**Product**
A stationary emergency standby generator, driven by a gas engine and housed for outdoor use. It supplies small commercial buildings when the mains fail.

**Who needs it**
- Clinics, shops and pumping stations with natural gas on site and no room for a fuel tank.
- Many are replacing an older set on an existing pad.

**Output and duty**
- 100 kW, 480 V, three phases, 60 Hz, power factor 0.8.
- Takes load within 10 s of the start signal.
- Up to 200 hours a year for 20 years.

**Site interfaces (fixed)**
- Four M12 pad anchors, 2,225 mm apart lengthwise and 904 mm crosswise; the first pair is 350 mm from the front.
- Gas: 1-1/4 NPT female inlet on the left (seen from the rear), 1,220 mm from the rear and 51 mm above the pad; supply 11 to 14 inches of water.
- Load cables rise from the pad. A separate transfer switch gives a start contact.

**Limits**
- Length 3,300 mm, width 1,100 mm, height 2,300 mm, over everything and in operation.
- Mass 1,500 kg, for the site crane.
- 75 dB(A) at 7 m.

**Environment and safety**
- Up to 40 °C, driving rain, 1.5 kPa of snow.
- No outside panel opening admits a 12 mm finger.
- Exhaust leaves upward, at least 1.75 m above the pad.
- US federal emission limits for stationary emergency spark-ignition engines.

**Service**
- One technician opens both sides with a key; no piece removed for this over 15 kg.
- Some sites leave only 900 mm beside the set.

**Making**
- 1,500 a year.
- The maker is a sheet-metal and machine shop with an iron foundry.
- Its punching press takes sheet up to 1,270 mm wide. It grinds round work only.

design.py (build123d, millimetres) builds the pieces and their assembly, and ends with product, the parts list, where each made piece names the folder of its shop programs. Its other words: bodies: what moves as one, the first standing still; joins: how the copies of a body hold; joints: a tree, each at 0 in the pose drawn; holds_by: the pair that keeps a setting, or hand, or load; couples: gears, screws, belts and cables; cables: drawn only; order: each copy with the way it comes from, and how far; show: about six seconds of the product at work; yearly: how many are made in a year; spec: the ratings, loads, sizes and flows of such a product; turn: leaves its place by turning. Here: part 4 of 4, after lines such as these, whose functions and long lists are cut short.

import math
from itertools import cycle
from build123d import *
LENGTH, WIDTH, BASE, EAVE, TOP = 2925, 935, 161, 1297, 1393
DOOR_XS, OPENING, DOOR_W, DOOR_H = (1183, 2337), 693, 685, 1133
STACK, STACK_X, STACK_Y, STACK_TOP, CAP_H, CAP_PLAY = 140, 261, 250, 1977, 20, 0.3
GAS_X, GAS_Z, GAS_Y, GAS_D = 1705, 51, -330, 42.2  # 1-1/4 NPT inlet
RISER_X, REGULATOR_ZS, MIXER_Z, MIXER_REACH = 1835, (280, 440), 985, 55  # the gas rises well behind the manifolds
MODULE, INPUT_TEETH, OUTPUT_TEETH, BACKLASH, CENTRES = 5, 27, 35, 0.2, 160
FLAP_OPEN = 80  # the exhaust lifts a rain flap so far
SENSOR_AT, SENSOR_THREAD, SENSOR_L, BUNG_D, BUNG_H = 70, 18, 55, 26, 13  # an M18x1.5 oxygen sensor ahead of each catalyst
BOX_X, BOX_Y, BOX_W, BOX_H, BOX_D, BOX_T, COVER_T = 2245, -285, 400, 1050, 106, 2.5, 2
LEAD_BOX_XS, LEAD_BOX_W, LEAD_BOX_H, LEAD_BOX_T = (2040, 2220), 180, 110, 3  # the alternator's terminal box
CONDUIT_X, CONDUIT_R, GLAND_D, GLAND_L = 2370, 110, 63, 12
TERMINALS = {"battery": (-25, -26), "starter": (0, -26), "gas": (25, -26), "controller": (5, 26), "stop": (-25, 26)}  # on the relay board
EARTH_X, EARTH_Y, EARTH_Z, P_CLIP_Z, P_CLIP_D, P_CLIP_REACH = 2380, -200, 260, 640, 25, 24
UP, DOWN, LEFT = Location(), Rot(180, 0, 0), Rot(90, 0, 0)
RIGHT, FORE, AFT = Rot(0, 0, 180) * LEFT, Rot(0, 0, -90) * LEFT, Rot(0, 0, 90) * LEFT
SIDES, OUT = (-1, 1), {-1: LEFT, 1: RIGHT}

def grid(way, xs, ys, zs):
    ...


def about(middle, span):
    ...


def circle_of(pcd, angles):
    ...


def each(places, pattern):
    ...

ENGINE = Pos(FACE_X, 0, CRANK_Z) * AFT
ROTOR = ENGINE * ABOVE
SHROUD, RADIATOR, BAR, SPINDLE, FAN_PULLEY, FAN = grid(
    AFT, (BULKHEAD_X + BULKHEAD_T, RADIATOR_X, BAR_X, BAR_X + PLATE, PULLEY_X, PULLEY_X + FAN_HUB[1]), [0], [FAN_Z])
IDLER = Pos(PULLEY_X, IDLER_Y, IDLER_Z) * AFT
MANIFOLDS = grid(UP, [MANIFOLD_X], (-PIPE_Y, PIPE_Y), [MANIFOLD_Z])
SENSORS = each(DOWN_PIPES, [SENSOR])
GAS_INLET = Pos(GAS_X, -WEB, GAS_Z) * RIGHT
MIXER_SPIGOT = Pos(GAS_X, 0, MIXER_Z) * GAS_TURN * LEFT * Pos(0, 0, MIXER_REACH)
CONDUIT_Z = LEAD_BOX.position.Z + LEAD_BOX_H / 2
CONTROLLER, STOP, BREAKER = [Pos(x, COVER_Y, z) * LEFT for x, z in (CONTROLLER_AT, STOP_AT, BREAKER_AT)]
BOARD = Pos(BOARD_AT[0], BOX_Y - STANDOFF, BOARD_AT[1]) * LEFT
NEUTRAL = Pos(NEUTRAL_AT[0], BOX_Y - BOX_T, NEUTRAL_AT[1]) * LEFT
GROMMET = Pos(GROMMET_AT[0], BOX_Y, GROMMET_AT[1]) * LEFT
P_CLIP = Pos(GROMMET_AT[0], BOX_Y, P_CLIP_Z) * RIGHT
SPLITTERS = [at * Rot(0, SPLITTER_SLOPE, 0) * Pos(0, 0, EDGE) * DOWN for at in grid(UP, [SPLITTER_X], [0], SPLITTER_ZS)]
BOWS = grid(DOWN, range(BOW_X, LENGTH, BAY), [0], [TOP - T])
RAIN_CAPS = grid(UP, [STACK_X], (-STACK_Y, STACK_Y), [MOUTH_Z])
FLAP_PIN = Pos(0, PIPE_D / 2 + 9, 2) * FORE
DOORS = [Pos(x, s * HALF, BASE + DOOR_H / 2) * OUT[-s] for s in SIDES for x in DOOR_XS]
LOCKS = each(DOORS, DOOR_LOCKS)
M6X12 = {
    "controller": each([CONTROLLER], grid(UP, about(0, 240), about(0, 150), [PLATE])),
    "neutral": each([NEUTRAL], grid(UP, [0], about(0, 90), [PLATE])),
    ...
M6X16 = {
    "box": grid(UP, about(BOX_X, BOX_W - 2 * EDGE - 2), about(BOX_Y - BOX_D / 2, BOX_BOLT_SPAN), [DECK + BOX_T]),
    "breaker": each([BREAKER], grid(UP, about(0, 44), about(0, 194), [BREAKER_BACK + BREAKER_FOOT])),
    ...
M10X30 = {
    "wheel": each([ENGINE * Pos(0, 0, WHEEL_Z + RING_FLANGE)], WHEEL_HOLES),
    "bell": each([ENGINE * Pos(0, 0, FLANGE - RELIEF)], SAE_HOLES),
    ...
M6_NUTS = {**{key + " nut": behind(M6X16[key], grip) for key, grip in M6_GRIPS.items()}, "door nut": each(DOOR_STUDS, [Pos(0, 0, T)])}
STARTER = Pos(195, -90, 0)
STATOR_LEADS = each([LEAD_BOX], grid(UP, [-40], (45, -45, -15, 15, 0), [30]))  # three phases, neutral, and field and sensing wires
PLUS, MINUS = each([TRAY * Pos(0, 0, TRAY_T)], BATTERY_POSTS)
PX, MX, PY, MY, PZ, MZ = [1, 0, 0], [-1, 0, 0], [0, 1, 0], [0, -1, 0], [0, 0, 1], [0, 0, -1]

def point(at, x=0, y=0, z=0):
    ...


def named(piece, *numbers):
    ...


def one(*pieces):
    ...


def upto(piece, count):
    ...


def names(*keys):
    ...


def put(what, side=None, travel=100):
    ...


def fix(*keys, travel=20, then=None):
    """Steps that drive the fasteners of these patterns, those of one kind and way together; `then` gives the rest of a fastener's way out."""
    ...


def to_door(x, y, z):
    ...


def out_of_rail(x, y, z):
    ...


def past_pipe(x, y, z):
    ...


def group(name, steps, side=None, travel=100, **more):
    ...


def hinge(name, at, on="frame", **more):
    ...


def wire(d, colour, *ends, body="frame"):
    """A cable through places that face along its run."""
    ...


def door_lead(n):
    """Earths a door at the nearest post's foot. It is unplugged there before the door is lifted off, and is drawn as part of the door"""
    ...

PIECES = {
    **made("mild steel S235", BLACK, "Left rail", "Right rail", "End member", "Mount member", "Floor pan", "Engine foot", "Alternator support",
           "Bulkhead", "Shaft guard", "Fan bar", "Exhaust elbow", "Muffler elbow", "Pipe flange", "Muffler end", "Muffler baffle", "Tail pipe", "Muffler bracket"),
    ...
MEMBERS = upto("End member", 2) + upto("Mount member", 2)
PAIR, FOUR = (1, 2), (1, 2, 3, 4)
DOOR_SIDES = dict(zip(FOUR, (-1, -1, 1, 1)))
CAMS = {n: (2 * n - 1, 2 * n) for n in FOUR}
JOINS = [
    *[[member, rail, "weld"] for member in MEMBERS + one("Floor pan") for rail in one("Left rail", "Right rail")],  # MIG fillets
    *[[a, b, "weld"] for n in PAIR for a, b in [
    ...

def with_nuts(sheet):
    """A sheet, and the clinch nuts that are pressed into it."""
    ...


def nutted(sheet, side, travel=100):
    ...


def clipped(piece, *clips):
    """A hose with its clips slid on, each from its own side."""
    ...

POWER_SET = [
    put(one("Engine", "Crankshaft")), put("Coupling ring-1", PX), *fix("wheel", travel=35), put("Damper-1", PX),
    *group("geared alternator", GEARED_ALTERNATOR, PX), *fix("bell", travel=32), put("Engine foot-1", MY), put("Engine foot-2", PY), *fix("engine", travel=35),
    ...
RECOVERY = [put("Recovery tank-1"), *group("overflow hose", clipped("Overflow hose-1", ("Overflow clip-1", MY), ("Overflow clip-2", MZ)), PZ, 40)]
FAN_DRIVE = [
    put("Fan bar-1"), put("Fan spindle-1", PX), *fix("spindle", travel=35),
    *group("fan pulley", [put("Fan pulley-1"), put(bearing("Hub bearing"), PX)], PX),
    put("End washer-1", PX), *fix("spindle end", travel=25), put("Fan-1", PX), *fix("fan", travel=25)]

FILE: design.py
COOLER = [
    put("Bulkhead-1"), put("Fan shroud-1", PX), *fix("shroud", travel=25), put(one("Flange bearing housing", "Flange bearing ring"), MX), *fix("bearing", travel=35),
    put("Drive shaft-1", PX, 150), put("Grub screw-1", PZ), put(upto("Shaft key", 2), PZ, 15), put("Shaft guard-1", PX, 300), *fix("guard", "guard nut"),
    put("Drive pulley-1", MX), put("End washer-2", MX), *fix("shaft end", travel=25), *group("fan drive", FAN_DRIVE, MX, 200), *fix("bar", travel=25),
    put(one("Tensioner", "Idler"), MX), *fix("tensioner", travel=25),
    {**put("Belt-1"), "in_place": "wound"},  # the endless belt is worked over the fan's blades with the tensioner swung back
    put("Radiator-1", PX), *fix("radiator", travel=22), *group("recovery", RECOVERY, PY), *fix("tank", travel=90), put("Bulkhead seal-1", MX, 200),
    *group("bottom hose", clipped("Bottom hose-1", ("Hose clip-3", PZ), ("Hose clip-4", PX)), MZ, 60)]

BOX_WITH_BOARD = [*with_nuts("Connection box-1"), put(upto("Standoff", 4), PY, 20), put("Grommet-1", PY, 20), put("Harness clip-1", PY),
                  put("Relay board-1", MY), put("Neutral block-1", MY), *fix("board", "neutral", "clip", "box earth", "box earth nut"),
                  put(one("Breaker", "Breaker handle"), MY, 150), *fix("breaker", travel=130)]
CONTROLS = [*with_nuts("Control panel-1"), put("Controller-1", MY), *fix("controller", "panel earth", "panel earth nut"),
            put(one("Stop button body", "Stop button head"), MY), put("Stop button nut-1", PY)]
INTAKE = [put("Left rear post-1"), put(upto("Splitter", len(SPLITTERS)), PY), *nutted("Intake baffle-1", PY), *nutted("Rear panel-1", PY),
          put("Right rear post-1", PY), *fix("rivet", "baffle", "rear")]


def muffler(n):
    outlet = [put(f"Tail pipe-{n}"), put(f"Muffler baffle-{n}", MZ), put(f"Muffler end-{2 * n}", PZ, 320)]
    return [put(f"Muffler shell-{n}"), *group(f"outlet {n}", outlet, PZ, 300), put(f"Muffler end-{2 * n - 1}", MZ), put(f"Muffler elbow-{n}", MZ), put(f"Muffler bracket-{n}", PX)]


def door(n):
    inward, outward = [0, -DOOR_SIDES[n], 0], [0, DOOR_SIDES[n], 0]
    steps = [put(f"Door-{n}"), put(f"Earth stud-{n}", MZ, 20), put(names("door nut")[n - 1], PZ, 20), put(f"Door lining-{n}", inward), put(f"Door seal-{n}", inward),
             put(named("Lock barrel", *CAMS[n]) + named("Lock plug", *CAMS[n]), outward), put(named("Lock nut", *CAMS[n]), inward)]
    return group(f"door {n}", steps, turn={"at": point(DOORS[n - 1], y=-DOOR_H / 2), "axis": [-DOOR_SIDES[n], 0, 0], "angle": 10}, path=[[0, 0, 12], [0, 100 * DOOR_SIDES[n], 0]]) + [
        {**put(f"Lock cam-{k}", inward, 10), "turn": {"at": point(LOCKS[k - 1]), "axis": outward, "angle": 90}} for k in CAMS[n]]  # the cams come on their locks, and the key only turns them now


ORDER = [
    put("Left rail-1"), put(MEMBERS, PY), *nutted("Floor pan-1", PY), put("Right rail-1", PY), put(upto("Isolator", 4), PZ), *fix("stud", travel=40),
    *fix("pin", "floor earth", "floor earth nut"), *fix("pin nut", then=out_of_rail),
    *group("gas train", [put("Gas pipe-1"), put("Gas inlet-1", MY), put("Gas regulator-1", PZ)], path=[[0, 20, 0], [0, 0, 200]]), *fix("gas", travel=25),
    *group("power set", POWER_SET, PZ, 600), *fix("isolator", travel=30),
    *group("top hose", clipped("Top hose-1", ("Hose clip-1", MX), ("Hose clip-2", MZ)), PZ),
    *group("cooler", COOLER, path=[[-60, 0, 0], [0, 0, 1400]]), *fix("bulkhead", travel=25),
    *[step for n in PAIR for step in [put(f"Bellows-{n}", MX, 350)] + group(f"muffler {n}", muffler(n), MX, 300)], *fix("muffler", travel=52),
    {**put(upto("Exhaust blanket", 2)), "in_place": "tied"},
    put("Battery tray-1", PZ), put("Battery-1", PZ, 250), *group("strap", [put("Battery strap-1"), put("Battery pad-1", MZ, 250)], PZ, 250),
    *fix("battery"), put(one("Plus terminal", "Minus terminal"), PZ, 30),
    *group("box", BOX_WITH_BOARD, path=[[0, -20, 0], [0, 0, 200]]), *fix("box", "box nut", travel=40), put("Gland nut-2", MY, 120),
    *group("controls", CONTROLS, MY, 150), *fix("panel"),
    *group("box cover", [put("Box cover-1"), *fix("cover earth", "cover earth nut")], path=[[0, -32, 0], [0, 0, 20], [0, -100, 0]]), *fix("cover"),
    *nutted("Corner post-1", PZ), *nutted("Corner post-2", PZ), put(upto("Centre post", 2), PZ), *group("intake", INTAKE, PZ), *fix("foot", then=to_door), *fix("foot nut", then=out_of_rail),
    *group("roof", [*with_nuts("Roof-1"), put(upto("Roof bow", len(BOWS)), MZ), *nutted("Roof rail-1", MZ), *nutted("Roof rail-2", MZ),
                    put(upto("Roof lining", len(BOWS)), MZ, 150), put("Access cover-1", PZ)], PZ, 150), *fix("eave", "rear eave", travel=35, then=to_door),
    *nutted("Discharge duct-1", PZ, 1400), *fix("duct", then=lambda x, y, z: [[0, 0, -60], [0, math.copysign(500, y), 0]]),
    *fix("sill", then=lambda x, y, z: [[40, 0, 0]]), *fix("sill nut", then=out_of_rail),
    put(upto("Catalyst", 2), PZ), *[step for n, s in zip(FOUR, cycle((1, -1))) for step in nutted(f"Stack shield-{n}", [s, -s, 0], 150)], *fix("lap"),
    *fix("stack", travel=45, then=past_pipe), put(upto("Stack cap", 2), PZ), *fix("cap"), *[put([f"Rain cap-{n}", f"Rain flap-{n}"], PZ) for n in PAIR],
    put("Duct side-1", MY), put("Duct side-2", PY), *fix("side", "post", "skirt"),
    *[step for n in FOUR for step in door(n)],
]

TERMINAL = {key: Pos(point(BOARD, x, y, 6)) for key, (x, y) in TERMINALS.items()}
POLES = each([PLUS, MINUS], [Pos(0, 0, 22)])
STARTER_STUD = ENGINE * STARTER * Pos(0, 0, -335)
IN_CONDUIT = [*grid(AFT, (LEAD_BOX_XS[1] - GLAND_L, CONDUIT_X - CONDUIT_R), [0], [CONDUIT_Z]), *grid(LEFT, [CONDUIT_X], (-CONDUIT_R, BOX_Y - GLAND_L), [CONDUIT_Z])]
LOAD_ENDS = [Pos(point(BREAKER, x, 128, -50)) * DOWN for x in (-45, 0, 45)] + [Pos(point(NEUTRAL, 0, 32, 25)) * DOWN]
CONTROLLER_PLUGS = [Pos(point(CONTROLLER, x, -80, -30)) for x in (-60, 20, 80, -10)]
HARNESS = [[GROMMET * DOWN * at, Pos(point(P_CLIP, z=P_CLIP_D / 2 + 3)) * DOWN * at] for at in [*circle_of(16, range(0, 360, 90)), UP]]
EARTH = {key: {**M6X12, **M6X16, **M6_NUTS}[key][0] * Pos(0, 0, 5) for key in ("stator earth", "floor earth", "box earth", "box earth nut", "cover earth nut", "panel earth nut")}
CABLES = [
    wire(14, "red", POLES[0], Pos(1900, 390, 460) * FORE, Pos(1440, 300, 420) * FORE, STARTER_STUD),
    wire(14, "black", POLES[1], Pos(2000, 290, 450) * FORE, M10X30["bell"][7] * Pos(0, 0, 9) * DOWN),
    *[wire(14, colour, lead, *each(IN_CONDUIT, [at]), end)
      for colour, lead, at, end in zip(("brown", "orange", "yellow", "grey"), STATOR_LEADS, circle_of(30, range(45, 360, 90)), LOAD_ENDS)],
    wire(8, "green", EARTH["stator earth"], Pos(EARTH_X, -262, 600) * DOWN, EARTH["floor earth"] * DOWN),
    wire(8, "green", EARTH["box earth"], EARTH["floor earth"] * DOWN),
    *[wire(4, "green", EARTH["box earth nut"], EARTH[key] * DOWN) for key in ("cover earth nut", "panel earth nut")],
    *[door_lead(n) for n in FOUR],
    *[wire(4, colour, TERMINAL["battery"] * Pos(x, 0, 0) * DOWN, *run, Pos(2070 + 2 * x, -245, 480) * DOWN, Pos(2030, 0, 340 + 2 * x) * RIGHT, Pos(2030, 205, 400) * RIGHT, pole * DOWN)
      for colour, pole, run, x in zip(("red", "black"), POLES, HARNESS[:2], about(0, 5.08))],
    # two-core cables to the starter's relay, the gas solenoid and the stop button
    wire(7, "black", TERMINAL["starter"] * DOWN, *HARNESS[3], Pos(2040, -250, 460) * DOWN, Pos(1950, 0, 230) * RIGHT,
         Pos(1700, 290, 300) * FORE, Pos(point(STARTER_STUD, 45, 0, 60)) * LEFT),
    wire(7, "black", TERMINAL["gas"] * DOWN, *HARNESS[2], Pos(2020, -262, 480) * FORE, Pos(RISER_X + 100, GAS_Y, REGULATOR_ZS[0] + 50) * FORE),
    wire(7, "black", TERMINAL["stop"], CONTROLLER_PLUGS[1] * Pos(0, 0, -30) * AFT, STOP * Pos(0, 0, -47)),
    # the controller's looms: exciter field and voltage sensing; supply and relay coils; ignition, throttle, fuel trim, speed pickup, oxygen sensors and senders
    wire(7, "black", STATOR_LEADS[4], *IN_CONDUIT, CONTROLLER_PLUGS[2]),
    wire(9, "black", TERMINAL["controller"], CONTROLLER_PLUGS[0]),
    wire(9, "black", CONTROLLER_PLUGS[3] * DOWN, *HARNESS[4], Pos(2030, -252, 560) * FORE, Pos(1900, -290, 620) * FORE, Pos(1790, -200, 780) * FORE, Pos(GAS_X, -60, 800) * RIGHT),
    # the oxygen sensors' two-core leads plug into the engine's loom
    *[wire(4, "black", at * Pos(0, 0, SENSOR_L), Pos(1500, s * 250, 490) * AFT, Pos(GAS_X - 15, s * 250, 640), Pos(GAS_X - 15, s * 60, 800) * OUT[-s]) for s, at in zip(SIDES, SENSORS)],
]

product = {
    "name": "Enclosed gas standby generator, 100 kW",
    "yearly": 1500,
    "pieces": PIECES,
    "bodies": {
        "frame": one("Left rail"),
        "crank": one("Crankshaft", "Coupling ring", "Coupling star", "Input shaft", "Input gear", "Spacer", "End plate", "End key", "Gear key", "Drive shaft",
                     "Drive pulley", "Disc coupling", "Flange bearing ring", "Grub screw", "Damper") + upto("Roller bearing inner ring", 2) + upto("Shaft key", 2)
        + ["End washer-2"] + names("wheel", "star", "shaft end"),  # the damper lets ring and star twist a little against each other
        "rotor": one("Rotor shaft", "Output gear", "Wound rotor", "Exciter rotor", "Spherical bearing inner ring", "Bearing inner ring") + ["End plate-2", "End key-2"] + names("gear"),
        "fan": one("Fan pulley", "Fan", "Hub bearing outer ring") + names("fan"),
        "idler": one("Idler"),
        "breaker": one("Breaker handle"),
        "stop": one("Stop button head"),
        **{f"flap {n}": [f"Rain flap-{n}"] for n in PAIR},
        **{f"door {n}": [f"Door-{n}", f"Door lining-{n}", f"Door seal-{n}", f"Earth stud-{n}", names("door nut")[n - 1]]
           + named("Lock barrel", *CAMS[n]) + named("Lock nut", *CAMS[n]) for n in FOUR},
        **{f"cam {k}": [f"Lock plug-{k}", f"Lock cam-{k}"] for n in FOUR for k in CAMS[n]},
    },
    "joins": JOINS,

    "joints": [
        hinge("crank", ENGINE), hinge("rotor", ROTOR), hinge("fan", FAN), hinge("idler", IDLER),
        {**hinge("breaker", BREAKER), "type": "slide", "axis": MZ, "range": [0, 40], "holds_by": one("Breaker handle", "Breaker")},
        {**hinge("stop", STOP), "type": "slide", "axis": PY, "range": [0, 5], "holds_by": one("Stop button head", "Stop button body")},
        *[hinge(f"flap {n}", at * FLAP_PIN, range=[0, FLAP_OPEN], holds_by="load") for n, at in zip(PAIR, RAIN_CAPS)],
        *[hinge(f"door {n}", Pos(point(DOORS[n - 1], y=-DOOR_H / 2)) * (AFT if DOOR_SIDES[n] < 0 else FORE), type="turn-slide", axis=PZ, about=[-DOOR_SIDES[n], 0, 0],
                range={"turn": [0, 12], "slide": [0, 1000]}, comes_out=True, lifts_off=True, holds_by="hand",
                after={**{f"cam {k}": 90 for k in CAMS[n]}, f"door {n}.turn": 12}) for n in FOUR],
        *[hinge(f"cam {k}", LOCKS[k - 1], f"door {n}", range=[0, 90], holds_by=[f"Lock plug-{k}", f"Lock barrel-{k}"]) for n in FOUR for k in CAMS[n]],
    ],
    "couples": [
        {"follows": "rotor", "drive": "crank", "ratio": -INPUT_TEETH / OUTPUT_TEETH, "between": one("Output gear", "Input gear")},
        {"follows": "fan", "drive": "crank", "between": one("Fan pulley", "Drive pulley"), "belt": "Belt-1"},
        {"follows": "idler", "drive": "crank", "between": one("Idler", "Drive pulley"), "belt": "Belt-1"},
    ],
    "cables": CABLES,
    "order": ORDER,
    "spec": {
        "size": [LENGTH, WIDTH, STACK_TOP], "grams": 1227000, "volts": 480, "watts": 100000,
        "mates": [["Gas inlet-1", "1-1/4 NPT"]],
        "work": [{"drive": "crank", "by": "motor", "out": "rotor", "travel": 360 * INPUT_TEETH / OUTPUT_TEETH, "newtons": 560000, "rated": 510000}],
        "loads": [{"joint": "rotor", "newton_metres": 560}],
        "flows": [{"of": "natural gas", "bar": 0.035, "in": point(GAS_INLET, z=8), "out": point(MIXER_SPIGOT), "bore": 25},
                  *[{"of": "exhaust gas", "bar": 0.05, "in": point(port, z=30), "out": point(mouth, z=-10), "open": {f"flap {n}": FLAP_OPEN}, "bore": 50}
                    for n, port, mouth in zip(PAIR, MANIFOLDS, RAIN_CAPS)]],
    },
    "show": [
        {"move": {f"cam {k}": 90 for k in range(1, 5)}, "seconds": 1},
        {"move": {"door 1.turn": 12, "door 2.turn": 12}, "seconds": 1},
        {"move": {"door 1.slide": 1000, "door 2.slide": 1000}, "seconds": 1},
        {"move": {"crank": 180, "flap 1": FLAP_OPEN, "flap 2": FLAP_OPEN}, "seconds": 0.5, "steady": True},
        {"move": {"crank": 1440}, "seconds": 3.5, "steady": True},
    ],
}
